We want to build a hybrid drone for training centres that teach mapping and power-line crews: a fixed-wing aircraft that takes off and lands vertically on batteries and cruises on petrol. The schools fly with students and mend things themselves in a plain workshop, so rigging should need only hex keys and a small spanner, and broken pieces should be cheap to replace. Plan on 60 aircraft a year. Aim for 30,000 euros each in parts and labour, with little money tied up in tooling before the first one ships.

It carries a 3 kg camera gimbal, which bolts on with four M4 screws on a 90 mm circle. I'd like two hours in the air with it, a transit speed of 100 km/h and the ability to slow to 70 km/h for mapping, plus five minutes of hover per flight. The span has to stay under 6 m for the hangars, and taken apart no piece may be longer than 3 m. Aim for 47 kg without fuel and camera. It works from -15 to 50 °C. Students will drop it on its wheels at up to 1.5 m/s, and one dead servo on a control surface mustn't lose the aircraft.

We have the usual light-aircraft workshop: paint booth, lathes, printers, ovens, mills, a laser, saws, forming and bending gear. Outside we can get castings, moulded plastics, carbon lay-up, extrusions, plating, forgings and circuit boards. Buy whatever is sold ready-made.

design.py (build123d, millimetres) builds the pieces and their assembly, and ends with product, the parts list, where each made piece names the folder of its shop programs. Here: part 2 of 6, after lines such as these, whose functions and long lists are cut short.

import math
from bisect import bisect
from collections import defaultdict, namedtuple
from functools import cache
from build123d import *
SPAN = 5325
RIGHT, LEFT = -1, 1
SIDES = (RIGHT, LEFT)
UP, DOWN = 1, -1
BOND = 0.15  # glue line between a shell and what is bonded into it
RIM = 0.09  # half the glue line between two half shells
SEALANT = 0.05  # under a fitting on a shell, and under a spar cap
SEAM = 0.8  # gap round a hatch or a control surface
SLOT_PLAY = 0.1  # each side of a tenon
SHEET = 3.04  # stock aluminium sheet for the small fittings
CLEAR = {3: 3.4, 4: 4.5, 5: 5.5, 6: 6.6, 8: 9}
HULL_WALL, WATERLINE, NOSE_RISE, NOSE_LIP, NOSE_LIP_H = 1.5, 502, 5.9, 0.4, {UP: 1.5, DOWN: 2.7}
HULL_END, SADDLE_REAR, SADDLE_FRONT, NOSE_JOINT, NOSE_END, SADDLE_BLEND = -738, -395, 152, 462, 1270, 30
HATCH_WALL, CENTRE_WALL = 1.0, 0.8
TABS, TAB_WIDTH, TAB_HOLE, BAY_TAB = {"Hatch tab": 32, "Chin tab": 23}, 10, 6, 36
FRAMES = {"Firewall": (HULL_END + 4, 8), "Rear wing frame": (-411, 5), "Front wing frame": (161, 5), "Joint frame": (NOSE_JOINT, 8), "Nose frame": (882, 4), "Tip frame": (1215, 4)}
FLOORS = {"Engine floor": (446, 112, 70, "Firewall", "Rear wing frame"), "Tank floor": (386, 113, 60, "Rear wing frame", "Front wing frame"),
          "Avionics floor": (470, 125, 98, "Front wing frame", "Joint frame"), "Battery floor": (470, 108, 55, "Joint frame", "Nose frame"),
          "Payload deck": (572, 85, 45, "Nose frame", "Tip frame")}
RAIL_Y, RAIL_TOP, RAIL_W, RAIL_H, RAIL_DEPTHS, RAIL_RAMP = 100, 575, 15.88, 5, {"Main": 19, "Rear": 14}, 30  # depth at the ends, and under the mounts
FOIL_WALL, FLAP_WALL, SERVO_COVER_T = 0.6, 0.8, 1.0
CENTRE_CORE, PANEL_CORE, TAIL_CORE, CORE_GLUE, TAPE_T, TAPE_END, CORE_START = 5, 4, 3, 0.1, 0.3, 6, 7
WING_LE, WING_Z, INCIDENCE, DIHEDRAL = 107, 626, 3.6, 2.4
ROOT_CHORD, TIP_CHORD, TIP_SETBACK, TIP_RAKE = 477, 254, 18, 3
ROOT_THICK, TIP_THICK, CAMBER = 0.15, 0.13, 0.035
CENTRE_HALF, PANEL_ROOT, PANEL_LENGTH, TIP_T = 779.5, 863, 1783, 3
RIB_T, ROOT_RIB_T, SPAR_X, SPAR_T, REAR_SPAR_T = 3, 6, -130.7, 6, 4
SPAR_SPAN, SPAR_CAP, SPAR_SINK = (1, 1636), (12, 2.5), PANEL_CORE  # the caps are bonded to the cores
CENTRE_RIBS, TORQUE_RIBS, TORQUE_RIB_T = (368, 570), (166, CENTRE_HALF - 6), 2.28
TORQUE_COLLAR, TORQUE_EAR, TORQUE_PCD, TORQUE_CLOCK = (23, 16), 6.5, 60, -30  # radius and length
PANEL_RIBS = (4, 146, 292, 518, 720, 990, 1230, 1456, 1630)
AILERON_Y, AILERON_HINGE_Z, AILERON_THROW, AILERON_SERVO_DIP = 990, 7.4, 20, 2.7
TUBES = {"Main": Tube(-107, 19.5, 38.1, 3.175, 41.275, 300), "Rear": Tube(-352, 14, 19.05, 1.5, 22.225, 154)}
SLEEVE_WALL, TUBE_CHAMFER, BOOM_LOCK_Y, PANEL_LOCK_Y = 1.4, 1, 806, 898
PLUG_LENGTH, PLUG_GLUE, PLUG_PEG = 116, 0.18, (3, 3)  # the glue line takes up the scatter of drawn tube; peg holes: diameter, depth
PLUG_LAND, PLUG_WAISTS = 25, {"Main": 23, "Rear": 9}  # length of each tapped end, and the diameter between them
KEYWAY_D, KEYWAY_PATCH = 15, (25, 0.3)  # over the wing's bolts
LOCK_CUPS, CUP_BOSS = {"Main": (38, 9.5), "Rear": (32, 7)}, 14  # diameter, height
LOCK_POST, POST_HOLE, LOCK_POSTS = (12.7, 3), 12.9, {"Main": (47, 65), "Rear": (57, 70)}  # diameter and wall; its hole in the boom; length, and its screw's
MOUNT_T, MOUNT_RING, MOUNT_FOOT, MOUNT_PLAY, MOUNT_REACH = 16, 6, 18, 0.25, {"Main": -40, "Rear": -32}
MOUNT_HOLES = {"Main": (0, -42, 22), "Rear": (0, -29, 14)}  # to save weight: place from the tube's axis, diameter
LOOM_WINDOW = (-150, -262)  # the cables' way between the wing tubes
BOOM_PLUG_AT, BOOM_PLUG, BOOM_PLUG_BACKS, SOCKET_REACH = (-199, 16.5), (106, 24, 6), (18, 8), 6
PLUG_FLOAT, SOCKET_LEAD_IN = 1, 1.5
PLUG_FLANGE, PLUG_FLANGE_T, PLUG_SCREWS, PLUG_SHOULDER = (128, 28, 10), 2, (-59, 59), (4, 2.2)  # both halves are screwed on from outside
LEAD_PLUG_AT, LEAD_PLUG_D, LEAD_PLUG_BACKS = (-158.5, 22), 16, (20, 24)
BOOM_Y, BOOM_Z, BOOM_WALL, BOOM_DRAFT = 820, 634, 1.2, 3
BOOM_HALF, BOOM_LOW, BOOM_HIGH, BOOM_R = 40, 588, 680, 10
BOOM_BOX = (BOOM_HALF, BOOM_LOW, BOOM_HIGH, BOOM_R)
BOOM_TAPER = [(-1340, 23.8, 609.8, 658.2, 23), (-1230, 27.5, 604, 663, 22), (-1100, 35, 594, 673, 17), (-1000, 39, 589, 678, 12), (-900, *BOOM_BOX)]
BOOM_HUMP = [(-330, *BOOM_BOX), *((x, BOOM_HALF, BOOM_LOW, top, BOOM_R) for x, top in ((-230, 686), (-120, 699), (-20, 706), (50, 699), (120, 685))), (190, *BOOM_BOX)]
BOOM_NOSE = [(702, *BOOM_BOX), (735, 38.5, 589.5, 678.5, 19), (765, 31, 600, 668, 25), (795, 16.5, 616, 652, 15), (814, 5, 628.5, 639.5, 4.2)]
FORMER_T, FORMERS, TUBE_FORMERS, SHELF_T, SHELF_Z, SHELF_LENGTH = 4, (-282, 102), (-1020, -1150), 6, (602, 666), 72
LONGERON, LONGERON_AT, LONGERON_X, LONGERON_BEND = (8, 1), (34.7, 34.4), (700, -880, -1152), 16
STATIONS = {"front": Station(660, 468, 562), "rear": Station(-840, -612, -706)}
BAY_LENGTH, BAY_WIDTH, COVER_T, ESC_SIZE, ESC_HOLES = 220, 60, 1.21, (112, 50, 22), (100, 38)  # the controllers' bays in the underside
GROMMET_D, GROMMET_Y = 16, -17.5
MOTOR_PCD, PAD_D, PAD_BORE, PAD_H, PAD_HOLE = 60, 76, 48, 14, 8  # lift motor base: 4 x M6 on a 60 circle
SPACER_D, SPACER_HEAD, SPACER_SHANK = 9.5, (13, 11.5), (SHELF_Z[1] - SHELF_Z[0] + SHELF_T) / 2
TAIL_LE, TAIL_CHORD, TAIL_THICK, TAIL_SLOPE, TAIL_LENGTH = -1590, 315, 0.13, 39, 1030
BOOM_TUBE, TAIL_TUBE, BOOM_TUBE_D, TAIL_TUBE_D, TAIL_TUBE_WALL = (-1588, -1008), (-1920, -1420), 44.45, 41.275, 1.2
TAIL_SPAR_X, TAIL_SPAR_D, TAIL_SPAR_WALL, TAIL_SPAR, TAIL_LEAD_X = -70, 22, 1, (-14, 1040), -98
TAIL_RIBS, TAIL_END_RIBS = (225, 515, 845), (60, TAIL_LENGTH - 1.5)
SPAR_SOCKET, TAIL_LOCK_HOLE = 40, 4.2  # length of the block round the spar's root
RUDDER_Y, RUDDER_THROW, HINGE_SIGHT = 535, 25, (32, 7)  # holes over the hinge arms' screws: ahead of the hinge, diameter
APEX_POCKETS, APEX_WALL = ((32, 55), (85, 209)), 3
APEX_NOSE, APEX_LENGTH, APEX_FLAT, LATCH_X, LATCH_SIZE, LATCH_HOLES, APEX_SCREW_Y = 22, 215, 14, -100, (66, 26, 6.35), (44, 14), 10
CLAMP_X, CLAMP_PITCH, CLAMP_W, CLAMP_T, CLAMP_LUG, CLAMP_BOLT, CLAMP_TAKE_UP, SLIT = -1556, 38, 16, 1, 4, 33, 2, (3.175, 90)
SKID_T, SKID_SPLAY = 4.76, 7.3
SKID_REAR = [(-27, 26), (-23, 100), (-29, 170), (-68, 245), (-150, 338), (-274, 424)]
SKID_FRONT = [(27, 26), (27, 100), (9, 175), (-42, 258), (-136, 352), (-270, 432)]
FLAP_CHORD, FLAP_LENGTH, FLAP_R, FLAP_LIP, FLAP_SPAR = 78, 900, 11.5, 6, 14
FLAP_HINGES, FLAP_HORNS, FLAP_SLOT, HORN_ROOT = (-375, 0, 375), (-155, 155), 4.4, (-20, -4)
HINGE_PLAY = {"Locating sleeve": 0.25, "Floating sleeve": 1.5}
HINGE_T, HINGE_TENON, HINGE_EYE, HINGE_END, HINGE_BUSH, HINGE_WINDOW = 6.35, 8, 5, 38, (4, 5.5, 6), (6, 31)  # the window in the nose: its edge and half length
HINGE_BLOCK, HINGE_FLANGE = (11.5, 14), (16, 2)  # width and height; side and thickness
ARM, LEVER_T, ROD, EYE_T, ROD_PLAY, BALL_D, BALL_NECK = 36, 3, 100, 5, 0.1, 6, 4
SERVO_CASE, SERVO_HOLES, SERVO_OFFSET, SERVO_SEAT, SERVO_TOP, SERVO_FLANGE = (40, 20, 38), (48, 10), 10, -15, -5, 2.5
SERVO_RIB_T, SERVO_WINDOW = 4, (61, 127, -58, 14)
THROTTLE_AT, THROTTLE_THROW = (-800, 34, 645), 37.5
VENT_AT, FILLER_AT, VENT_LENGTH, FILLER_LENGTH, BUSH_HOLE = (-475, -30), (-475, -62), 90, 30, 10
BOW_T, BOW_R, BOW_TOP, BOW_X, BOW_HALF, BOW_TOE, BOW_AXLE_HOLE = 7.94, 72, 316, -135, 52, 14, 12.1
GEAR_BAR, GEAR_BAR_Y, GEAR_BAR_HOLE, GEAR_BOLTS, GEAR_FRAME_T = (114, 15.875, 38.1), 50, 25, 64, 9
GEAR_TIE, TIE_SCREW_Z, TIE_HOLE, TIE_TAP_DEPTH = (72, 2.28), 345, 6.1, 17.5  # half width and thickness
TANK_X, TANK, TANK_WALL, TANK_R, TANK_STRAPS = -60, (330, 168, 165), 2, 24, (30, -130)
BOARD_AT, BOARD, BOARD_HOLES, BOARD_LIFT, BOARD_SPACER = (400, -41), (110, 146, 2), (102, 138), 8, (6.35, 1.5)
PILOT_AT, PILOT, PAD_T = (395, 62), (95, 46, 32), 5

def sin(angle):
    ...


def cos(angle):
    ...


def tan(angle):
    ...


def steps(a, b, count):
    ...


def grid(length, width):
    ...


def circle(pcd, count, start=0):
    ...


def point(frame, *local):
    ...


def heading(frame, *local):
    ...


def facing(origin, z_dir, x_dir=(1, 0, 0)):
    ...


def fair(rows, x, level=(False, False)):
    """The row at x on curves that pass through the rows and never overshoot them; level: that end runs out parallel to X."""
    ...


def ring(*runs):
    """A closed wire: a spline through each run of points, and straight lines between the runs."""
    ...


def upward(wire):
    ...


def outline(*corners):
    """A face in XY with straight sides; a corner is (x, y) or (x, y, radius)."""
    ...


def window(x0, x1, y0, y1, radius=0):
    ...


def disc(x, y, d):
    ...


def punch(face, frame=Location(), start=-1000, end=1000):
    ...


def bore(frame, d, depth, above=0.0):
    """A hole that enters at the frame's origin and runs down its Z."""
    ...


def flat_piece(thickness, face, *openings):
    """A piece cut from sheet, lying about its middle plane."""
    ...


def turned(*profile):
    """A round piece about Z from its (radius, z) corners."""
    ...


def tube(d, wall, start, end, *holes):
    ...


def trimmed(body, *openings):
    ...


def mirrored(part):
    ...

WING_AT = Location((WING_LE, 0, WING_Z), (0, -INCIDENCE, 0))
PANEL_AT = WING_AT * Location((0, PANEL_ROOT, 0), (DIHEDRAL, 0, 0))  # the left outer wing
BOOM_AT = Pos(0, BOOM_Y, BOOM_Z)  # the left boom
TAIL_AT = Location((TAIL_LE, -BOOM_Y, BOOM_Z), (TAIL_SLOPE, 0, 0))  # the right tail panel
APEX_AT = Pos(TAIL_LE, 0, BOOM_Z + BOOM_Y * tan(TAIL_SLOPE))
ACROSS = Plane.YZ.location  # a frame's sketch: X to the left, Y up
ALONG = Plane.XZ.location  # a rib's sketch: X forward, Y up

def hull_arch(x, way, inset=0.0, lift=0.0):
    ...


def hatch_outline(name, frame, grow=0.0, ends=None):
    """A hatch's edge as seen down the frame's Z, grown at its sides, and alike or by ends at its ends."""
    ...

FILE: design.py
def make_gear_tie():
    """Bonded over a gear frame's face and screwed into both bars' ends, so that a landing on one wheel can't pull the far bar out"""
    (half, thickness), top, screw = GEAR_TIE, FLOORS["Tank floor"][0] - BOND - WATERLINE, TIE_SCREW_Z - WATERLINE
    edge = [(half, top, 3), (half, screw, 5), (GEAR_BAR_Y + 8, screw - 10, 5)]
    return flat_piece(thickness, outline(*edge, *((-y, z, r) for y, z, r in edge[::-1])), *(disc(side * GEAR_BAR_Y, screw, TIE_HOLE) for side in SIDES))


def tube_centre(name):
    return point(WING_AT, TUBES[name].x, 0, TUBES[name].z)


RAIL = (FRAMES["Rear wing frame"][0] - FRAMES["Rear wing frame"][1] / 2, FRAMES["Front wing frame"][0] + FRAMES["Front wing frame"][1] / 2)
WING_BOLT_X = {name: round(tube_centre(name).X) + reach for name, reach in MOUNT_REACH.items()}
RAIL_BOLTS = {name: facing((x, 0, 0), (0, 1, 0)) for name, x in WING_BOLT_X.items()}


def make_wing_rail():
    """Its top edge on X; deepest where the wing's mounts are bolted."""
    rear, front = RAIL
    bosses = [(WING_BOLT_X[name] + u, -depth) for name in ("Rear", "Main") for u, depth in ((-14 - RAIL_RAMP, RAIL_H), (-14, RAIL_DEPTHS[name]), (14, RAIL_DEPTHS[name]), (14 + RAIL_RAMP, RAIL_H))]
    face = outline((rear, 0), (rear, -RAIL_H), *bosses, (front, -RAIL_H), (front, 0))
    return trimmed(flat_piece(RAIL_W, face), *(bore(seat, 8, RAIL_DEPTHS[name]) for name, seat in RAIL_BOLTS.items()))


TIE_SEATS = [facing((way * GEAR_BAR[0] / 2, 0, TIE_SCREW_Z - BOW_TOP), (way, 0, 0)) for way in (-1, 1)]


def make_gear_bar():
    with BuildPart() as bar:
        Box(*GEAR_BAR, align=(Align.CENTER, Align.CENTER, Align.MIN))
        with Locations(*((way * GEAR_BOLTS / 2, 0, GEAR_BAR[2]) for way in (-1, 1))):
            Hole(3)
        add([cross_hole(GEAR_BAR[2] / 2, GEAR_BAR_HOLE), *(bore(seat, 6, TIE_TAP_DEPTH) for seat in TIE_SEATS)], mode=Mode.SUBTRACT)
    return bar.part


def make_power_board():
    length, width, thickness = BOARD
    with BuildPart() as board:
        with BuildSketch():
            Rectangle(length, width)
            with Locations(*grid(*BOARD_HOLES)):
                Circle(1.6, mode=Mode.SUBTRACT)
        extrude(amount=thickness)
    return board.part


def make_board_spacer():
    return tube(*BOARD_SPACER, 0, BOARD_LIFT)


def make_pilot_pad():
    return flat_piece(PAD_T, window(-PILOT[0] / 2, PILOT[0] / 2, -PILOT[1] / 2, PILOT[1] / 2, 4))


TANK_PORT_D, TANK_DRAFT = 24, 2


def tank_body(inset=0.0):
    """Drafted both ways from the parting at half its height."""
    length, width, height = TANK
    with BuildPart() as body:
        with BuildSketch():
            RectangleRounded(length - 2 * inset, width - 2 * inset, TANK_R + 8 - inset)
        extrude(amount=height / 2 - inset, taper=TANK_DRAFT)
        fillet(body.edges().group_by(Axis.Z)[-1], TANK_R - inset)
        mirror(about=Plane.XY)
    return body.part


TANK_PORT = Location((-TANK[0] / 2 + 60, 0, TANK[2] / 2))


def make_fuel_tank():
    """7.5 litres, near the centre of gravity"""
    return trimmed(tank_body(), tank_body(TANK_WALL), bore(TANK_PORT, TANK_PORT_D, 10, 2))


# ================================================================ wings and tail: the chord lies in XY, the span along Y

@cache
def foil_half(le, chord, thick, camber, wall, way, inset):
    """(x, z) from the leading to the trailing edge, so far inside the upper or lower face."""
    def outer(s):
        u = s * s
        half = 5 * thick * (0.2969 * s - 0.126 * u - 0.3516 * u ** 2 + 0.2843 * u ** 3 - 0.1036 * u ** 4)
        mean = camber * (1 - ((u - 0.4) / (0.4 if u < 0.4 else 0.6)) ** 2)
        return Vector(le - u * chord, chord * (mean + way * half) + way * u * (wall + RIM))

    points = []
    for s in steps(0, 1, 28):
        along = (outer(s + 1e-5) - outer(s - 1e-5)).normalized()
        step = Vector(-along.Y, along.X) if s < 1 else Vector(0, -1)
        points.append(tuple(outer(s) + step * (way * inset))[:2])
    return points


def root_foil(y, way, inset=0.0):
    return foil_half(0, ROOT_CHORD, ROOT_THICK, CAMBER, CENTRE_WALL, way, inset)


def tail_foil(y, way, inset=0.0):
    return foil_half(0, TAIL_CHORD, TAIL_THICK, 0, FOIL_WALL, way, inset)


def panel_foil(y, way, inset=0.0):
    root, tip = (foil_half(*section, CAMBER, FOIL_WALL, way, inset) for section in ((0, ROOT_CHORD, ROOT_THICK), (-TIP_SETBACK, TIP_CHORD, TIP_THICK)))
    return [(a + (c - a) * y / PANEL_LENGTH, b + (d - b) * y / PANEL_LENGTH) for (a, b), (c, d) in zip(root, tip)]


# Each sandwich: its outer face's wall, its core, the core's last point, and from where to where in the span it is lined
Sandwich = namedtuple("Sandwich", "wall core last start end")
SANDWICHES = {root_foil: Sandwich(CENTRE_WALL, CENTRE_CORE, 27, TORQUE_RIBS[0] + TORQUE_RIB_T / 2 + BOND, TORQUE_RIBS[1] - TORQUE_RIB_T / 2 - BOND),
              panel_foil: Sandwich(FOIL_WALL, PANEL_CORE, 26, PANEL_RIBS[0] + ROOT_RIB_T / 2 + BOND, PANEL_LENGTH - 2),
              tail_foil: Sandwich(FOIL_WALL, TAIL_CORE, 27, TAIL_END_RIBS[0] + RIB_T / 2 + BOND, TAIL_END_RIBS[1] - RIB_T / 2 - BOND)}


def foil_z(foil, x, y, way, inset=FOIL_WALL + BOND):
    return fair(foil(y, way, inset)[::-1], x)[0]


def root_z(x, way):
    return foil_z(root_foil, x, 0, way, 0.0)


def foil_skin(foil, way, start, end):
    def run(y, inset):
        return [(x, y, z if k else way * RIM) for k, (x, z) in enumerate(foil(y, way, inset))]
    sections = [ring(run(y, 0.0), run(y, SANDWICHES[foil].wall)[::-1]) for y in steps(start, end, 12)]
    return Solid.make_loft(sections)


def foil_face(foil, y, inset=FOIL_WALL + BOND):
    """A section in (x, z); an inner one ends where it is 3 deep."""
    pairs = [(a, b) for k, (a, b) in enumerate(zip(foil(y, UP, inset), foil(y, DOWN, inset))) if k < 14 or a[1] - b[1] > 3 or not inset]
    return upward(ring([a for a, _ in pairs[::-1]] + [b for _, b in pairs[1:]]))


def cored_face(foil, y):
    """A rib's section, between the two cores."""
    s = SANDWICHES[foil]
    top, bottom = (foil(y, way, s.wall + CORE_GLUE + s.core + BOND)[CORE_START:s.last] for way in (UP, DOWN))
    return upward(ring(top, bottom[::-1]))


def foil_core(foil, way):
    """Sold flat, and drawn as it lies bagged into its skin, the cloth face inward"""
    s = SANDWICHES[foil]

    def run(y, depth):
        return [(x, y, z) for x, z in foil(y, way, s.wall + CORE_GLUE + depth)[CORE_START:s.last + 1]]
    return Solid.make_loft([ring(run(y, 0), run(y, s.core)[::-1]) for y in steps(s.start, s.end, 12)])


def make_nose_tape(foil):
    """Laid into the lower skin's nose and cured standing proud, as the lap on which the upper skin closes"""
    s = SANDWICHES[foil]

    def run(y, depth):
        top, bottom = (foil(y, way, s.wall + CORE_GLUE + depth) for way in (UP, DOWN))
        return [(x, y, z) for x, z in top[TAPE_END:0:-1] + bottom[:TAPE_END + 1]]
    return Solid.make_loft([ring(run(y, 0), run(y, TAPE_T)[::-1]) for y in steps(s.start, s.end, 12)])


def lightening(foil, y, front, rear, margin=7):
    edges = [[(x, foil_z(foil, x, y, way) - way * margin, radius) for x, radius in ((front, 4), ((front + rear) / 2, 150), (rear, 4))] for way in (UP, DOWN)]
    return outline(*edges[0], *edges[1][::-1])


def web_depth(foil, frame, u, thickness, way, inset=FOIL_WALL + BOND):
    """How far a plate in the frame's XY reaches along its Y at u, up or down to the skin."""
    lean, reach = heading(frame, 0, 1, 0).Z, []
    for w in (-thickness / 2, thickness / 2):
        v = 0
        for _ in range(3):
            p = point(frame, u, v, w)
            v += (foil_z(foil, p.X, p.Y, way, inset) - p.Z) / lean
        reach.append(v)
    return min(reach, key=lambda v: v * way * lean)


def web_face(foil, frame, start, end, thickness):
    top, bottom = ([(u, web_depth(foil, frame, u, thickness, way)) for u in steps(start, end, 6)] for way in (UP, DOWN))
    return upward(ring(top, bottom[::-1]))


# ---------------------------------------------------------------- centre wing

@cache
def saddle_body(inset, past=0):
    """The centre wing's upper side, blended into the fuselage's back."""
    top = root_foil(0, UP, inset)
    (nose, _), (tail, low) = top[0], top[-1]
    fall = (top[-2][1] - low) / (top[-2][0] - tail)
    with BuildPart() as body:
        with BuildSketch(Plane.XZ):
            add(upward(ring(top + [(tail - d, low - d * fall) for d in (30, 60)], [(tail - 60, -60)], [(nose, -60)])))
        extrude(amount=CENTRE_HALF + past, both=True)
        add(Solid.extrude(Face(ring(hull_arch(0, UP, inset))).moved(Pos(-800, 0, 0)), (1600, 0, 0)).moved(WING_AT.inverse()))
        fillet([e for e in body.edges() if 20 < abs((e @ 0.5).Y) < 170 and abs((e @ 0).X - (e @ 1).X) > 100 and (e @ 0.5).Z > 0], SADDLE_BLEND + inset)
    return body.part


SADDLE = [(x - WING_LE) / cos(INCIDENCE) for x in (SADDLE_REAR, SADDLE_FRONT)]


def wing_bolt_at(name, z):
    return Plane(WING_AT).to_local_coords(Vector(WING_BOLT_X[name], 0, z))


def saddle_openings():
    keyways = [disc(wing_bolt_at(name, 660).X, side * RAIL_Y, KEYWAY_D) for name in TUBES for side in SIDES]
    return [hatch_outline(name, WING_AT, SEAM) for name in ("Filler lid", "Wing bay lid")] + keyways


def make_centre_wing_top():
    with BuildPart() as skin:
        add(saddle_body(0.0))
        add(punch(window(*SADDLE, -SPAN, SPAN), start=RIM), mode=Mode.INTERSECT)
        add(saddle_body(CENTRE_WALL, 5), mode=Mode.SUBTRACT)
        for opening in saddle_openings():
            add(punch(opening), mode=Mode.SUBTRACT)
    return skin.part


def make_keyway_patch(name, side):
    """Sold flat, and drawn as it lies over the hole to a wing bolt"""
    d, thickness = KEYWAY_PATCH
    under = (punch(disc(wing_bolt_at(name, 660).X, RAIL_Y, d), start=0, end=100) & saddle_body(0.0)).solids()[0]
    patch = trimmed(under.moved(Pos(0, 0, thickness)), under)
    return patch if side == LEFT else mirrored(patch)


def centre_openings():
    mounts = [window(wing_bolt_at(name, RAIL_TOP).X - 14, t.x + t.d / 2 + MOUNT_RING + 4, side * RAIL_Y - MOUNT_T / 2 - 2, side * RAIL_Y + MOUNT_T / 2 + 2, 3.5)
              for name, t in TUBES.items() for side in SIDES]
    return [*mounts, window(LOOM_WINDOW[1] - 40, LOOM_WINDOW[0] + 20, -76, 76, 15)]


def make_centre_wing_bottom():
    return trimmed(foil_skin(root_foil, DOWN, -CENTRE_HALF, CENTRE_HALF), *(punch(opening) for opening in centre_openings()))


def boom_plug_face(grow=0.0, size=BOOM_PLUG):
    length, height, radius = size
    return window(-length / 2 - grow, length / 2 + grow, -height / 2 - grow, height / 2 + grow, radius + grow)


def plug_screw_holes(d):
    """In the wing's section."""
    return [disc(BOOM_PLUG_AT[0] + x, BOOM_PLUG_AT[1], d) for x in PLUG_SCREWS]


def make_centre_core(way):
    """Its carbon face, laid at 45 degrees, is the torsion box between the torque ribs; the two cores meet in a bead of epoxy behind."""
    return trimmed(foil_core(root_foil, way))


def tube_holes():
    return [disc(t.x, t.z, t.d + MOUNT_PLAY) for t in TUBES.values()]


def make_centre_rib():
    margin = CENTRE_CORE + 8
    return flat_piece(RIB_T, cored_face(root_foil, 0), *tube_holes(), lightening(root_foil, 0, -46, -76, margin), lightening(root_foil, 0, LOOM_WINDOW[0] + 8, LOOM_WINDOW[1] - 60, margin))


TORQUE_COLLAR_AT = Pos(TUBES["Main"].x, TUBES["Main"].z) * Rot(0, 0, TORQUE_CLOCK)


def make_torque_rib():
    """The outer one turns a boom's pitching couple into torque in the main tube; the inner one hands it back to the rear tube beside its mount."""
    screws = [disc(*at, CLEAR[5]).moved(TORQUE_COLLAR_AT) for at in circle(TORQUE_PCD, 2)]
    windows = [lightening(root_foil, 0, -20, -68, 9), lightening(root_foil, 0, LOOM_WINDOW[1] - 8, TUBES["Rear"].x + 24, 10), boom_plug_face(SLOT_PLAY).moved(Pos(*BOOM_PLUG_AT))]
    return flat_piece(TORQUE_RIB_T, foil_face(root_foil, 0, CENTRE_WALL + BOND), *tube_holes(), *windows, *screws, *plug_screw_holes(3))


def torque_collar_face():
    radius = TORQUE_COLLAR[0]
    flank = math.degrees(math.asin(2 * (radius - TORQUE_EAR) / TORQUE_PCD))
    x, y = radius / sin(flank), radius / cos(flank)
    return outline((x, 0, TORQUE_EAR), (0, y, radius), (-x, 0, TORQUE_EAR), (0, -y, radius))


def make_torque_collar():
    """Bonded on the main tube and screwed to a torque rib"""
    return flat_piece(TORQUE_COLLAR[1], torque_collar_face(), disc(0, 0, TUBES["Main"].d + MOUNT_PLAY), *(disc(*at, 5) for at in circle(TORQUE_PCD, 2)))


def lock_holes(d, diameter, depth, places):
    """Cross holes in a tube that lies along Z, from its +X side."""
    return [bore(facing((d / 2, 0, z), (1, 0, 0)), diameter, depth, 1) for z in places]


TUBE_LOCKS = [side * y for side in SIDES for y in (BOOM_LOCK_Y, PANEL_LOCK_Y)]
PLUG_Y = (BOOM_LOCK_Y + PANEL_LOCK_Y) / 2


def make_wing_tube(name):
    """Its chamfered ends lead into the sleeves of the booms and outer wings."""
    t = TUBES[name]
    radius, end = t.d / 2, PANEL_ROOT + t.reach
    half = [(radius - t.wall, end), (radius - TUBE_CHAMFER, end), (radius, end - TUBE_CHAMFER)]
    return trimmed(turned(*half, *((r, -z) for r, z in half[::-1])), *lock_holes(t.d, CLEAR[6], radius, TUBE_LOCKS))


def plug_profile(name):
    t = TUBES[name]
    radius, hole, end = t.d / 2 - t.wall - PLUG_GLUE, 9 if name == "Main" else 0, PLUG_LENGTH / 2
    half = [(PLUG_WAISTS[name] / 2, end - PLUG_LAND), (radius, end - PLUG_LAND), (radius, end - 0.8), (radius - 0.8, end), (hole, end)]
    return [*((r, -z) for r, z in half[::-1]), *half]


def plug_pegs(name):
    """In both ends, in line with the threads."""
    (hole, _), _, (radius, _), *_ = plug_profile(name)
    return [facing((way * round((hole + radius) / 2), 0, end * PLUG_LENGTH / 2), (0, 0, end)) for way in (-1, 1) for end in (-1, 1)]


def make_tube_plug(name):
    """Tapped for the boom's and the outer wing's lock screws. A pegged setting rod runs it in and turns it; two waxed screws hold it under the tube's holes while the glue sets"""
    d = TUBES[name].d
    threads = lock_holes(d, 6, d / 2 if name == "Main" else d, (BOOM_LOCK_Y - PLUG_Y, PANEL_LOCK_Y - PLUG_Y))
    return trimmed(turned(*plug_profile(name)), *threads, *(bore(seat, *PLUG_PEG) for seat in plug_pegs(name)))


def mount_face(name):
    """About the wing tube's axis."""
    centre, radius = tube_centre(name), TUBES[name].d / 2 + MOUNT_RING
    foot, toe = RAIL_TOP - centre.Z, WING_BOLT_X[name] - centre.X - 9
    return outline((toe, foot, 1), (radius, foot, 1), (radius, radius, radius), (-radius, radius, radius), (-radius, foot + MOUNT_FOOT, 5.5), (toe, foot + MOUNT_FOOT, 1))


def mount_bolt(name):
    centre = tube_centre(name)
    return facing((WING_BOLT_X[name] - centre.X, RAIL_TOP + MOUNT_FOOT - centre.Z, 0), (0, 1, 0))


def make_wing_mount(name):
    """Bolted to the fuselage's rail with an M8 screw; bonded on the rear tube, and bedded in soft polyurethane on the main one, so that no torque pries at its screw"""
    return trimmed(flat_piece(MOUNT_T, mount_face(name), disc(0, 0, TUBES[name].d + MOUNT_PLAY), disc(*MOUNT_HOLES[name])), bore(mount_bolt(name), CLEAR[8], MOUNT_FOOT + 1))


# ---------------------------------------------------------------- control surfaces: the hinge is the Y axis

TE_SWEEP = math.degrees(math.atan((ROOT_CHORD - TIP_CHORD - TIP_SETBACK) / PANEL_LENGTH))
AILERON_AT = Pos(panel_foil(AILERON_Y, UP)[-1][0], AILERON_Y, 0) * Rot(0, 0, -TE_SWEEP) * Rot(0, -math.degrees(math.asin(AILERON_HINGE_Z / FLAP_CHORD)), 0) * Pos(FLAP_CHORD, 0, 0)
RUDDER_AT = Pos(FLAP_CHORD - TAIL_CHORD, RUDDER_Y, 0)
# The fixed surfaces that carry one: section, hinge frame, dip of the line from hinge to servo
HOSTS = {"aileron": (panel_foil, AILERON_AT, AILERON_SERVO_DIP), "ruddervator": (tail_foil, RUDDER_AT, 0)}
FLAP_WEDGE = math.degrees(math.asin(FLAP_R / (FLAP_CHORD + 5)))


def flap_face(inset, rear=-FLAP_CHORD):
    """A round nose on the hinge, and a wedge behind it."""
    radius = FLAP_R - inset
    thick = (radius + rear * sin(FLAP_WEDGE)) / cos(FLAP_WEDGE)
    x, z = -radius * sin(FLAP_WEDGE), radius * cos(FLAP_WEDGE)
    return upward(Wire([Edge.make_three_point_arc((x, z), (radius, 0), (x, -z)), Edge.make_line((x, -z), (rear, -thick)), Edge.make_line((rear, -thick), (rear, thick)), Edge.make_line((rear, thick), (x, z))]))


def flap_slots(horns):
    """With the surface off, a hinge's screw and nut come out through the window in its nose."""
    slots = [window(HINGE_WINDOW[0], FLAP_R + 8, y - HINGE_WINDOW[1], y + HINGE_WINDOW[1], 2) for y in FLAP_HINGES]
    return slots + [window(HORN_ROOT[0] - 2.5, 7, y - FLAP_SLOT / 2, y + FLAP_SLOT / 2, 2) for y in FLAP_HORNS if horns]


def make_flap_skin(horns=False):
    with BuildPart() as skin:
        with BuildSketch(Plane.XZ):
            add(flap_face(0))
            add(flap_face(FLAP_WALL, -(FLAP_R - FLAP_WALL) / sin(FLAP_WEDGE) + 0.3), mode=Mode.SUBTRACT)
            add(window(-2 * FLAP_CHORD, FLAP_CHORD, -FLAP_CHORD, RIM), mode=Mode.SUBTRACT)
        extrude(amount=FLAP_LENGTH / 2, both=True)
        for slot in flap_slots(horns):
            add(punch(slot), mode=Mode.SUBTRACT)
    return skin.part


def make_flap_rib():
    return flat_piece(RIB_T, flap_face(FLAP_WALL + BOND, -62), disc(0, 0, HINGE_BUSH[0]))


def make_horn():
    """A rib whose horn stands out through the skin; its Y points that way."""
    with BuildSketch() as horn:
        add(flap_face(FLAP_WALL + BOND, -45))
        add(window(0, FLAP_R, -FLAP_R, FLAP_R), mode=Mode.SUBTRACT)
        add(outline((HORN_ROOT[0], 0), (HORN_ROOT[1], 0), (HORN_ROOT[1], 14, 6), (5, ARM - 3, 6), (5, ARM + 5, 4.5), (-5, ARM + 5, 4), (HORN_ROOT[0], 14, 10)))
    return flat_piece(SHEET, horn.sketch, disc(0, ARM, 3))


HINGE_SCREW_SEAT = facing((HINGE_SIGHT[0], HINGE_TENON / 2, 0), (0, 1, 0))
HINGE_SCREW_WAY = {"aileron": DOWN, "ruddervator": UP}


def hinge_arm_blank():
    half, shoulder = HINGE_TENON / 2, FLAP_SPAR - 2
    edge = [(shoulder, half), (shoulder, 2 * half), (FLAP_SPAR, 2 * half), (FLAP_SPAR, half), (HINGE_END - 2, half), (HINGE_END, half - 1.5)]
    with BuildSketch() as arm:
        Circle(HINGE_EYE)
        add(outline((0, half), *edge, *((x, -y) for x, y in edge[::-1]), (0, -half)))
    return flat_piece(HINGE_T, arm.sketch, disc(0, 0, HINGE_BUSH[1]))


def make_hinge_arm():
    """Its tongue goes through the spar into a hinge block, where one screw holds it."""
    return trimmed(hinge_arm_blank(), bore(HINGE_SCREW_SEAT, 3, HINGE_TENON + 1, 1))


def make_hinge_block():
    """Bonded to the rear spar's front, so that the spar is caught between it and the arm's shoulders; it lies as the hinge does"""
    (width, height), (flange, thickness), back = HINGE_BLOCK, HINGE_FLANGE, FLAP_SPAR + REAR_SPAR_T
    with BuildPart() as block:
        with BuildSketch(Plane.YZ.offset(back)):
            Rectangle(width, height)
        extrude(amount=HINGE_END - back - 1)
        with BuildSketch(Plane.YZ.offset(back)):
            RectangleRounded(flange, flange, 2)
        extrude(amount=thickness)
        with BuildSketch(Plane.YZ.offset(back)):
            Rectangle(HINGE_T + 4 * SLOT_PLAY, HINGE_TENON + 2 * SLOT_PLAY)
        extrude(amount=HINGE_END, mode=Mode.SUBTRACT)
        add(bore(Pos(HINGE_SIGHT[0], 0, height / 2), CLEAR[3], height / 2), mode=Mode.SUBTRACT)
    return block.part


def hinge_reach(name):
    """From a hinge's middle to the outer face of each of its ribs."""
    return HINGE_T / 2 + HINGE_PLAY[name] + RIB_T


def hinge_sleeve_profile(name):
    radius, end = HINGE_BUSH[0] / 2 - 0.02, hinge_reach(name)
    return [(1.55, -end), (radius, -end), (radius, end), (1.55, end)]


def make_hinge_sleeve(name):
    """The journal on which the arm's bush turns. It runs through both ribs, so that screw and nut clamp steel and not plywood"""
    return turned(*hinge_sleeve_profile(name))


def hinge_blocks(host):
    """Z points to the skin through which the screw goes in."""
    return [HOSTS[host][1] * Pos(0, y, 0) * Rot(90 - 90 * HINGE_SCREW_WAY[host], 0, 0) for y in FLAP_HINGES]


def hinge_sights(host):
    """Just outside the skin, over each hinge arm's screw."""
    return [block * Pos(HINGE_SIGHT[0], 0, 20) for block in hinge_blocks(host)]


def sight_holes(host, way, play=0):
    return [bore(seat, HINGE_SIGHT[1] + play, 14) for seat in hinge_sights(host) if way == HINGE_SCREW_WAY[host]]

def in_plan(frame):
    """The frame, seen down the panel's Z."""
    return facing((frame.position.X, frame.position.Y, 0), (0, 0, 1), heading(frame, 1, 0, 0))


def flap_cutout(host):
    """What the fixed skins leave free for the control surface."""
    return window(-FLAP_CHORD - 20, FLAP_LIP + 1, -FLAP_LENGTH / 2 - 2.5, FLAP_LENGTH / 2 + 2.5, 3.3).moved(in_plan(HOSTS[host][1]))


def rear_spar_at(host):
    return HOSTS[host][1] * Pos(FLAP_SPAR + REAR_SPAR_T / 2, 0, 0) * ACROSS


def make_rear_spar(host):
    slots = [window(y - HINGE_T / 2 - SLOT_PLAY, y + HINGE_T / 2 + SLOT_PLAY, -HINGE_TENON / 2 - SLOT_PLAY, HINGE_TENON / 2 + SLOT_PLAY) for y in FLAP_HINGES]
    return flat_piece(REAR_SPAR_T, web_face(HOSTS[host][0], rear_spar_at(host), -FLAP_LENGTH / 2 - 4, FLAP_LENGTH / 2 + 4, REAR_SPAR_T), *slots)


def linkage_at(host, k):
    """On the hinge at a horn's face: X to the servo, Y the way the horn stands, Z along the hinge."""
    _, hinge, dip = HOSTS[host]
    return hinge * Pos(0, FLAP_HORNS[k] + SHEET / 2, 0) * Rot(-90, 0, 0) * Rot(0, 0, dip)


def servo_rib_at(host, k):
    return linkage_at(host, k) * Pos(0, 0, SERVO_SEAT - SHEET - SERVO_RIB_T / 2)


COVER_MIDDLE = sum(SERVO_WINDOW[:2]) / 2
COVER_SCREWS = [(COVER_MIDDLE, SERVO_WINDOW[2] + TAB_HOLE), (COVER_MIDDLE, SERVO_WINDOW[3] - TAB_HOLE)]


def servo_cover_at(host, k):
    """On the lower skin's inner face at a servo: X forward from the hinge, Y along it, Z into the wing."""
    def inside(u, z):
        frame = linkage_at(host, k) * Pos(0, 0, z)
        return point(frame, u, web_depth(HOSTS[host][0], frame, u, 0, DOWN, FOIL_WALL + RIM), 0)

    fore = inside(COVER_MIDDLE + 5, 0) - inside(COVER_MIDDLE - 5, 0)
    span = inside(COVER_MIDDLE, SERVO_WINDOW[3]) - inside(COVER_MIDDLE, SERVO_WINDOW[2])
    return facing(inside(COVER_MIDDLE, 0), fore.cross(span), fore) * Pos(-COVER_MIDDLE, 0, 0)


def cover_plan(host, k):
    return in_plan(servo_cover_at(host, k) * Pos(COVER_MIDDLE, 0, 0)) * Pos(-COVER_MIDDLE, 0, 0)


def servo_window(host, k, grow=0.5):
    x0, x1, z0, z1 = SERVO_WINDOW
    return window(x0 - grow, x1 + grow, z0 - grow, z1 + grow, 3 + grow).moved(cover_plan(host, k))


def core_openings(host, way):
    """What a core leaves free for the rear spar, the servos' ribs and plates and, below, their covers and tabs."""
    hinge, reach = in_plan(HOSTS[host][1]), TABS["Hatch tab"] - 2 * TAB_HOLE + 1
    openings = [window(-FLAP_CHORD - 20, FLAP_SPAR + REAR_SPAR_T + 2, -FLAP_LENGTH / 2 - 4.5, FLAP_LENGTH / 2 + 4.5).moved(hinge)]
    for k, y in enumerate(FLAP_HORNS):
        seat = y + SHEET / 2 + SERVO_SEAT
        openings.append(window(FLAP_SPAR, servo_rib_front(host, k) + 1.5, seat - SHEET - SERVO_RIB_T - 0.3, seat + 0.3).moved(hinge))
        tabs = window(COVER_MIDDLE - TAB_WIDTH / 2 - 1.5, COVER_MIDDLE + TAB_WIDTH / 2 + 1.5, SERVO_WINDOW[2] - reach, SERVO_WINDOW[3] + reach)
        openings += [servo_window(host, k, 1.5), tabs.moved(cover_plan(host, k))] * (way == DOWN)
    return openings


def servo_rib_front(host, k):
    x = servo_rib_at(host, k).position.X
    return (SPAR_X + SPAR_T / 2 - SPAR_CAP[0] - 1.5 - x) / cos(TE_SWEEP) if host == "aileron" else TAIL_SPAR_X - TAIL_SPAR_D / 2 - 2 - x


def make_servo_rib(host, k):
    foil, frame, front = HOSTS[host][0], servo_rib_at(host, k), servo_rib_front(host, k)
    notch = window(ROD - SERVO_OFFSET - 28, ROD - SERVO_OFFSET + 28, -10.4, 60, 1)
    lead = [disc(front - 14, 0, 12)] if front > ROD + 45 else []
    return flat_piece(SERVO_RIB_T, web_face(foil, frame, FLAP_SPAR + REAR_SPAR_T + 0.7 * bool(HOSTS[host][2]) + 0.1, front, SERVO_RIB_T), notch, *lead)


def servo_openings(x, way=-1):
    """The pocket and tapped holes for a servo whose shaft stands at x, and whose case reaches that way."""
    middle, (length, width, _) = x + way * SERVO_OFFSET, SERVO_CASE
    return [window(middle - length / 2 - 0.2, middle + length / 2 + 0.2, -width / 2 - 0.2, width / 2 + 0.2, 0.5), *(disc(middle + u, v, 3) for u, v in grid(*SERVO_HOLES))]


def make_servo_plate():
    """Open towards the cover, so that the servo lifts out through the skin."""
    mouth = window(-SERVO_OFFSET - SERVO_CASE[0] / 2 - 0.2, -SERVO_OFFSET + SERVO_CASE[0] / 2 + 0.2, 0, 20)
    return flat_piece(SHEET, window(-SERVO_OFFSET - 35, -SERVO_OFFSET + 35, -14.5, 12, 3), *servo_openings(0), mouth)


def make_servo_cover():
    """Slotted for the servo's arm."""
    x0, x1, z0, z1 = SERVO_WINDOW
    return flat_piece(SERVO_COVER_T, window(x0, x1, z0, z1, 3), window(ROD - 17, ROD + 17, -4.5, 1.5, 2), *(disc(*at, CLEAR[3]) for at in COVER_SCREWS))


def make_throttle_bracket():
    wall = HULL_END + FRAMES["Firewall"][1] - THROTTLE_AT[0] - ROD
    edge = [(wall - FRAMES["Firewall"][1], 9), (wall, 9), (wall, 15), (SERVO_OFFSET + 31, 15, 3)]
    return flat_piece(SHEET, outline(*edge, *((x, -y, *r) for x, y, *r in edge[::-1])), *servo_openings(0, 1))


# ---------------------------------------------------------------- outer wing

TIP_AT = Pos(-TIP_SETBACK, PANEL_LENGTH, 0) * Rot(0, 0, -TIP_RAKE)
SPAR_AT = Pos(SPAR_X, 0, 0) * ACROSS


def sleeve_at(name, y):
    """On a wing tube's axis at that distance from the middle of the aircraft, in the outer wing's frame."""
    return PANEL_AT.inverse() * WING_AT * Pos(TUBES[name].x, y, TUBES[name].z)


def panel_openings(way):
    if way == DOWN:
        return [servo_window("aileron", k) for k in range(len(FLAP_HORNS))]
    tops = {name: point(sleeve_at(name, PANEL_LOCK_Y), 0, 0, TUBES[name].sleeve / 2 + height) for name, (_, height) in LOCK_CUPS.items()}
    return [disc(p.X, p.Y, LOCK_CUPS[name][0] + 2 * SLOT_PLAY) for name, p in tops.items()]


def beyond_tip():
    return window(-400, 100, 0, 100).moved(TIP_AT)


def make_wing_skin(way, side=LEFT):
    skin = trimmed(foil_skin(panel_foil, way, 0, PANEL_LENGTH + 30), *(punch(face) for face in (beyond_tip(), flap_cutout("aileron"), *panel_openings(way))), *sight_holes("aileron", way))
    return skin if side == LEFT else mirrored(skin)


def rib_thickness(k):
    return ROOT_RIB_T if k < 3 else RIB_T


CAP_EDGES = (SPAR_X + SPAR_T / 2 - SPAR_CAP[0], SPAR_X + SPAR_T / 2)


def spar_edge(y, way):
    """The outer face of a cap, straight from root to tip."""
    root, tip = (way * (min(way * foil_z(panel_foil, x, end, way) for x in CAP_EDGES) - SPAR_SINK) for end in SPAR_SPAN)
    return root + (tip - root) * (y - SPAR_SPAN[0]) / (SPAR_SPAN[1] - SPAR_SPAN[0])


def spar_cap_at(way):
    (y0, z0), (y1, z1) = ((y, spar_edge(y, way) - way * SPAR_CAP[1] / 2) for y in SPAR_SPAN)
    return Pos(sum(CAP_EDGES) / 2, (y0 + y1) / 2, (z0 + z1) / 2) * Rot(math.degrees(math.atan2(z1 - z0, y1 - y0)), 0, 0)


def rib_bridges(y):
    """Where a rib reaches through the cores to the skins: over the spar and the sleeves."""
    main, rear = TUBES.values()
    return [(CAP_EDGES[0] - 15, main.x + 28 if y < main.reach else CAP_EDGES[1] + 15), *[(rear.x - 20, rear.x + 20)] * (y < rear.reach)]


def make_wing_core(way, side=LEFT):
    """It lies on a spar cap, and ties the skin to it."""
    slots = [window(a - 0.5, b + 0.5, y - rib_thickness(k) / 2 - 0.3, y + rib_thickness(k) / 2 + 0.3) for k, y in enumerate(PANEL_RIBS) for a, b in rib_bridges(y) if k]
    rear = TUBES["Rear"]
    reliefs = panel_openings(UP) if way == UP else [window(rear.x - 7, rear.x + 7, rear.reach - 50, rear.reach + 3)]
    core = trimmed(foil_core(panel_foil, way), *(punch(face) for face in (*slots, *core_openings("aileron", way), *reliefs)), *sight_holes("aileron", way, 1))
    return core if side == LEFT else mirrored(core)


def make_wing_rib(k):
    y, thickness = PANEL_RIBS[k], rib_thickness(k)
    outer, (low, high) = y + thickness / 2, (spar_edge(y - thickness / 2, way) + way * SLOT_PLAY for way in (DOWN, UP))
    openings, margin = [window(CAP_EDGES[0] - SLOT_PLAY, CAP_EDGES[1] + SLOT_PLAY, low, high)], 7 + PANEL_CORE * (k > 0)
    for name, t in TUBES.items():
        z = t.z / cos(DIHEDRAL) - y * tan(DIHEDRAL)
        if y < t.reach:
            openings += [disc(t.x, z, t.sleeve + 0.4), *[window(SPAR_X, t.x, z - 9, z + 9)] * (name == "Main")]
    spar = Plane(rear_spar_at("aileron") * Pos(0, 0, REAR_SPAR_T / 2))
    end = spar.origin.X + (outer - spar.origin.Y) * tan(TE_SWEEP)
    if abs(y - AILERON_Y) < FLAP_LENGTH / 2:
        lean = -spar.z_dir.Z / spar.z_dir.X
        openings.append(outline(*((end + SLOT_PLAY + (z - spar.origin.Z) * lean, z) for z in (-40, 60)), (-500, 60), (-500, -40)))
    if end + 24 < SPAR_X - 46:
        openings.append(lightening(panel_foil, outer, SPAR_X - (20 if k else 50), end + (60 if k < 2 else 24), margin))
    if k == 0:
        openings.append(disc(*LEAD_PLUG_AT, LEAD_PLUG_D + 2 * SLOT_PLAY))
    openings.append(lightening(panel_foil, outer, panel_foil(y, UP)[0][0] - (44 if k else 24), -74 if k < 3 else SPAR_X + 22, margin))
    with BuildSketch() as rib:
        add(foil_face(panel_foil, outer, FOIL_WALL + (SEALANT if k else BOND)))
        if k:
            with BuildSketch(mode=Mode.INTERSECT):
                add([cored_face(panel_foil, outer), *(window(*span, -60, 80) for span in rib_bridges(y))])
    return flat_piece(thickness, rib.sketch, *openings)


def make_wing_spar():
    """The web between two carbon caps; the main sleeve is bedded on its face in a 20 mm fillet of thickened epoxy"""
    face = outline(*((y, spar_edge(y, way) - way * (SPAR_CAP[1] + SEALANT)) for way in (DOWN, UP) for y in SPAR_SPAN[::-way]))
    holes = [y for a, b in zip(PANEL_RIBS[2:], PANEL_RIBS[3:]) for y in steps(a, b, 7)[1:-1]]
    return flat_piece(SPAR_T, face, *(disc(y, (spar_edge(y, UP) + spar_edge(y, DOWN)) / 2, round((spar_edge(y, UP) - spar_edge(y, DOWN)) * 0.42)) for y in holes))


def make_tip_rib():
    """Closes the tip; the slot and the two holes take an optional winglet."""
    def raked(y, way, inset):
        return [((x + TIP_SETBACK) / cos(TIP_RAKE), z) for x, z in
                (panel_foil(PANEL_LENGTH - (u + TIP_SETBACK) * tan(TIP_RAKE), way)[k] for k, (u, _) in enumerate(panel_foil(PANEL_LENGTH, way)))]
    return flat_piece(TIP_T, foil_face(raked, 0, 0.0), window(-140, -82, 5, 8, 1.4), disc(-32, 4, 5), disc(-162, 6.5, 5))


def make_wing_sleeve(name):
    t = TUBES[name]
    return tube(t.sleeve, SLEEVE_WALL, 0, t.reach, *lock_holes(t.sleeve, CLEAR[6], t.sleeve / 2, [PANEL_LOCK_Y - PANEL_ROOT]))


def cope_depth(name, d):
    """How far a round foot reaches down the sides of a sleeve."""
    radius = TUBES[name].sleeve / 2
    return round(radius - math.sqrt(radius ** 2 - d * d / 4) + 0.05, 1)


def cope(name):
    """The sleeve along Y, under a lock cup or post."""
    return cross_hole(-TUBES[name].sleeve / 2, TUBES[name].sleeve)


def lock_cup_profile(name):
    (d, height), hole, foot = LOCK_CUPS[name], CLEAR[6] / 2, -cope_depth(name, CUP_BOSS) - 0.5
    return [(hole, foot), (CUP_BOSS / 2, foot), (CUP_BOSS / 2, 0.5), (d / 2, 0.5), (d / 2, height), (d / 2 - 4, height), (d / 2 - 4, height - 4), (hole, height - 4)]


def make_lock_cup(name):
    """Its foot is coped, and beds on the sleeve."""
    return trimmed(turned(*lock_cup_profile(name)), cope(name))


# ---------------------------------------------------------------- tail

def tail_root_cut():
    """The skins end on the tail tube."""
    edge = [(x, math.sqrt((TAIL_TUBE_D / 2 + SLOT_PLAY) ** 2 - z * z)) for x, z in tail_foil(0, UP, FOIL_WALL)]
    return upward(ring([edge[0], *edge[4::2]], [(-TAIL_CHORD - 20, edge[-1][1])], [(-TAIL_CHORD - 20, -20)], [(20, -20)], [(20, edge[0][1])]))


def tail_openings(way):
    if way == UP:
        return [disc(HINGE_SIGHT[0], y, HINGE_SIGHT[1]).moved(RUDDER_AT) for y in FLAP_HINGES]
    return [servo_window("ruddervator", k) for k in range(len(FLAP_HORNS))]


def make_tail_core(way, side=RIGHT):
    core = trimmed(foil_core(tail_foil, way), *(punch(face) for face in core_openings("ruddervator", way)), *sight_holes("ruddervator", way, 1))
    return core if side == RIGHT else mirrored(core)


def make_tail_skin(way, side=RIGHT):
    skin = trimmed(foil_skin(tail_foil, way, 0, TAIL_LENGTH), *(punch(face) for face in (tail_root_cut(), flap_cutout("ruddervator"), *tail_openings(way))))
    return skin if side == RIGHT else mirrored(skin)


def make_tail_rib(whole=False):
    spar = FLAP_CHORD - TAIL_CHORD + FLAP_SPAR + REAR_SPAR_T
    openings = [disc(TAIL_SPAR_X, 0, TAIL_SPAR_D + 2 * SLOT_PLAY), lightening(tail_foil, 0, TAIL_LEAD_X + 8, spar + 30, 6 + TAIL_CORE), *([] if whole else [window(-400, spar + SLOT_PLAY, -40, 40)])]
    return flat_piece(RIB_T, (foil_face if whole else cored_face)(tail_foil, 0), *openings)


def make_tail_spar():
    return tube(TAIL_SPAR_D, TAIL_SPAR_WALL, *TAIL_SPAR)


TAIL_TUBE_HOLES = [(TAIL_SPAR_X, 22.3), (TAIL_LEAD_X - 16, BUSH_HOLE)]
# The lock bolt lies square to the skid; one pair of holes serves the right tail, and one the left
TAIL_LOCK_SEATS = [Rot(0, 0, side * (TAIL_SLOPE + SKID_SPLAY)) * facing((TAIL_TUBE_D / 2, 0, CLAMP_X - TAIL_LE), (1, 0, 0)) for side in SIDES]


def make_tail_tube():
    """Its Z points forward from the tail's leading edge, its X up the panel."""
    holes = [hole for z, d in TAIL_TUBE_HOLES for hole in lock_holes(TAIL_TUBE_D, d, TAIL_TUBE_D / 2, [z])]
    return tube(TAIL_TUBE_D, TAIL_TUBE_WALL, *(x - TAIL_LE for x in TAIL_TUBE), *holes, *(bore(seat, TAIL_LOCK_HOLE, TAIL_TUBE_D, 1) for seat in TAIL_LOCK_SEATS))


def make_spar_socket():
    """Fills the tail tube round the spar's root, and passes the two servo leads; it lies as the tube does"""
    radius, end = TAIL_TUBE_D / 2 - TAIL_TUBE_WALL - BOND, SPAR_SOCKET / 2
    block = turned((0, -end), (radius - 1, -end), (radius, 1 - end), (radius, end - 1), (radius - 1, end), (0, end))
    socket = bore(facing((radius, 0, 0), (1, 0, 0)), TAIL_TUBE_HOLES[0][1], radius - TAIL_SPAR[0], 1)
    return trimmed(block, socket, *(punch(window(-6.5, -1.5, side * 12.8, side * 24, 2.4)) for side in SIDES))


def make_socket_disc():
    """Holds the servo leads' socket in the tail tube's mouth"""
    return flat_piece(ROOT_RIB_T, disc(0, 0, TAIL_TUBE_D - 2 * TAIL_TUBE_WALL - 2 * SLOT_PLAY), disc(0, 0, LEAD_PLUG_D + 2 * SLOT_PLAY))


def tail_plug_profile():
    spigot, radius = TAIL_TUBE_D / 2 - TAIL_TUBE_WALL - 0.06, TAIL_TUBE_D / 2
    return [(0, -8), (spigot - 0.5, -8), (spigot, -7.5), (spigot, 0), (radius, 0), (radius, 2), (radius - 3, 5), (0, 5)]


def make_tail_plug():
    return turned(*tail_plug_profile())


def apex_half(front, rear, gap, pocket=False):
    """The right panel's section carried on to the middle plane, between two distances behind the leading edge."""
    panel = APEX_AT.inverse() * TAIL_AT
    with BuildPart() as half:
        add(punch(foil_face(tail_foil, 0, APEX_WALL * pocket), panel * ALONG, -TAIL_LENGTH - 80, -TAIL_LENGTH - RIM + pocket))
        add(Solid.make_box(rear - front, 100 - gap, 100 + APEX_FLAT - 10 * pocket, Plane((-rear, -100, -100))), mode=Mode.INTERSECT)
    return half.part


APEX_SCREW = (APEX_SCREW_Y, -APEX_SCREW_Y * tan(TAIL_SLOPE))


def make_apex_cap(side=RIGHT):
    panel = APEX_AT.inverse() * TAIL_AT
    seats = [Pos(LATCH_X + way * LATCH_HOLES[0] / 2, -LATCH_HOLES[1] / 2, APEX_FLAT) for way in (-1, 1)] + [facing((-APEX_NOSE, -APEX_SCREW[0], APEX_SCREW[1]), (1, 0, 0))]
    socket = bore(panel * Pos(TAIL_SPAR_X, TAIL_LENGTH, 0) * Rot(90, 0, 0), TAIL_SPAR_D + 0.4, TAIL_SPAR[1] + 0.5 - TAIL_LENGTH, 1)
    pockets = [apex_half(*span, APEX_WALL, pocket=True) for span in APEX_POCKETS]
    cap = trimmed(apex_half(APEX_NOSE, APEX_LENGTH, 0.1), socket, *pockets, *(bore(seat, 4, 7.5, 1) for seat in seats))
    return cap if side == RIGHT else mirrored(cap)


def make_apex_nose():
    with BuildPart() as nose:
        add(apex_half(-1, APEX_NOSE, 0))
        mirror(about=Plane.XZ)
        for side in SIDES:
            seat = facing((6 - APEX_NOSE, side * APEX_SCREW[0], APEX_SCREW[1]), (1, 0, 0))
            add([bore(seat, CLEAR[3], 7), bore(seat, 6.4, 0, 30)], mode=Mode.SUBTRACT)
    return nose.part


def make_apex_latch():
    length, width, thickness = LATCH_SIZE
    return flat_piece(thickness, window(-length / 2, length / 2, -width / 2, width / 2, 8), *(disc(*at, CLEAR[3]) for at in grid(*LATCH_HOLES)))


def make_tail_skid():
    """Its Y points down from the boom's axis."""
    fork = outline((-11, 0), (11, 0), (11, 100, 150), (-5.5, 185, 1.5), (-8, 100, 150))
    return flat_piece(SKID_T, upward(ring(SKID_REAR, SKID_FRONT[::-1])), fork, *(disc(way * CLAMP_PITCH / 2, CLAMP_BOLT, 4) for way in (-1, 1)))


# ================================================================ booms: about the left boom's axis, the parting in XZ

def boom_row(x):
    if x <= BOOM_TAPER[-1][0]:
        return fair(BOOM_TAPER, x, (False, True))
    if BOOM_HUMP[0][0] < x < BOOM_HUMP[-1][0]:
        return fair(BOOM_HUMP, x, (True, True))
    return fair(BOOM_NOSE, x, (True, False)) if x > BOOM_NOSE[0][0] else BOOM_BOX


def boom_corners(x, inset):
    """The upper and lower corner of the +Y half: its z on the parting, and three (y, z) on its arc."""
    half, low, high, radius = boom_row(x)
    grow = [inset * math.hypot(1, 50 * (b - a)) for a, b in zip(boom_row(x - 0.01), boom_row(x + 0.01))][:3]
    half, radius, corners = half - grow[0], radius - max(grow), []
    for way, z in ((UP, high - grow[2] - BOOM_Z), (DOWN, low + grow[1] - BOOM_Z)):
        centre = z - way * ((half - radius) * tan(BOOM_DRAFT) + radius / cos(BOOM_DRAFT))
        corners.append((z, [(half - radius + radius * sin(a), centre + way * radius * cos(a)) for a in (BOOM_DRAFT, 45, 90)]))
    return corners


def boom_section(x, inset, skirt):
    (top, upper), (bottom, lower) = boom_corners(x, inset)
    a, b, c, d, e, f, g, h = (Vector(x, *p) for p in [(-skirt, top + skirt * tan(BOOM_DRAFT)), *upper, *lower[::-1], (-skirt, bottom - skirt * tan(BOOM_DRAFT))])
    return Wire([Edge.make_line(a, b), Edge.make_three_point_arc(b, c, d), Edge.make_line(d, e), Edge.make_three_point_arc(e, f, g), Edge.make_line(g, h), Edge.make_line(h, a)])


def boom_body(inset, skirt, past=0):
    """The +Y half, so far inside the outer face, running on past the parting by skirt and past the open end."""
    knots = [BOOM_TAPER[0][0] - past, BOOM_TAPER[-1][0], BOOM_HUMP[0][0], BOOM_HUMP[-1][0], BOOM_NOSE[0][0], BOOM_NOSE[-1][0] - inset]
    lengths = [Solid.make_loft([boom_section(x, inset, skirt) for x in steps(a, b, count)]) for a, b, count in zip(knots, knots[1:], (22, 1, 20, 1, 12))]
    return lengths[0].fuse(*lengths[1:], glue=True)


@cache
def boom_shell():
    with BuildPart() as shell:
        add(boom_body(0, 2))
        add(boom_body(BOOM_WALL, 4, 5), mode=Mode.SUBTRACT)
        split(bisect_by=Plane.XZ.offset(-RIM), keep=Keep.BOTTOM)
    return shell.part


def on_boom(name, y=BOOM_LOCK_Y):
    """On a wing tube's axis, in the boom's frame."""
    return BOOM_AT.inverse() * WING_AT * Pos(TUBES[name].x, y, TUBES[name].z)


BOOM_SECTION = ALONG.inverse() * Pos(0, BOOM_Y, 0) * BOOM_AT.inverse() * WING_AT * ALONG  # the wing's section in a boom's side view


def sleeve_holes(play):
    return [disc(t.x, t.z, t.sleeve + play).moved(BOOM_SECTION) for t in TUBES.values()]


def plug_opening(inner, grow, size=BOOM_PLUG):
    return (boom_plug_face(grow, size).moved(Pos(*BOOM_PLUG_AT)) if inner else disc(*LEAD_PLUG_AT, LEAD_PLUG_D + 12)).moved(BOOM_SECTION)


def boom_openings(inner):
    """Side openings in (x, z)."""
    return [*sleeve_holes(2 * BOND), plug_opening(inner, PLUG_FLOAT, PLUG_FLANGE)]


def boom_holes(inner):
    """Holes through the top and underside of the +Y half: seat, diameter."""
    holes = []
    for s in STATIONS.values():
        for x, y in circle(MOTOR_PCD, 4, 45)[:2]:
            holes += [(facing((s.motor + x, y, z - BOOM_Z), (0, 0, way)), SPACER_HEAD[0] + 0.5) for way, z in ((UP, BOOM_HIGH), (DOWN, BOOM_LOW))]
        holes += [(Pos(s.leads, -GROMMET_Y, BOOM_HIGH - BOOM_Z), GROMMET_D)] * inner
    return holes + [(on_boom(name, 2 * BOOM_Y - BOOM_LOCK_Y) * Pos(0, 0, t.sleeve / 2 + LOCK_POSTS[name][0]), POST_HOLE) for name, t in TUBES.items() if inner]


def make_boom_half(inner, side):
    """The half that faces the fuselage takes the loom, the phase leads and the lock screws."""
    bays = [punch(window(s.esc - BAY_LENGTH / 2, s.esc + BAY_LENGTH / 2, -1, BAY_WIDTH / 2), start=-60, end=-30) for s in STATIONS.values()]
    half = trimmed(boom_shell(), *bays, *(punch(face, ALONG) for face in boom_openings(inner)), *(bore(seat, d, 9, 3) for seat, d in boom_holes(inner)))
    return half if (side == LEFT) != inner else mirrored(half)


def former_face(x):
    (top, upper), (bottom, lower) = boom_corners(x, BOOM_WALL + BOND)
    edges = []
    for side in SIDES:
        a, b, c, d, e, f, g, h = (Vector(side * y, z) for y, z in [(0, top), *upper, *lower[::-1], (0, bottom)])
        edges += [Edge.make_line(a, b), Edge.make_three_point_arc(b, c, d), Edge.make_line(d, e), Edge.make_three_point_arc(e, f, g), Edge.make_line(g, h)]
    return upward(Wire(edges))


SHELF_TENON, CHEEK_FACE = 30, LONGERON_AT[0] - LONGERON[0] / 2 - SEALANT
LONGERON_RUN = LONGERON_X[1] - LONGERON_X[2]
LONGERON_R = (LONGERON_RUN ** 2 + LONGERON_BEND ** 2) / (2 * LONGERON_BEND)


def longeron_at(x):
    inward = (LONGERON_R - math.sqrt(LONGERON_R ** 2 - max(LONGERON_X[1] - x, 0) ** 2)) * cos(45)
    return [at - inward for at in LONGERON_AT]


def longeron_seats(x):
    """In a former: rebates, or in the taper slots that hook over the sprung tubes."""
    radius = LONGERON[0] / 2 + SLOT_PLAY / 2
    (y, low), (_, high) = (longeron_at(x + way * FORMER_T / 2) for way in (-1, 1))
    top = high + radius if high > low else 80
    return [window(side * (y - radius), side * 80, way * (low - radius), way * top, radius) for side in SIDES for way in (UP, DOWN)]
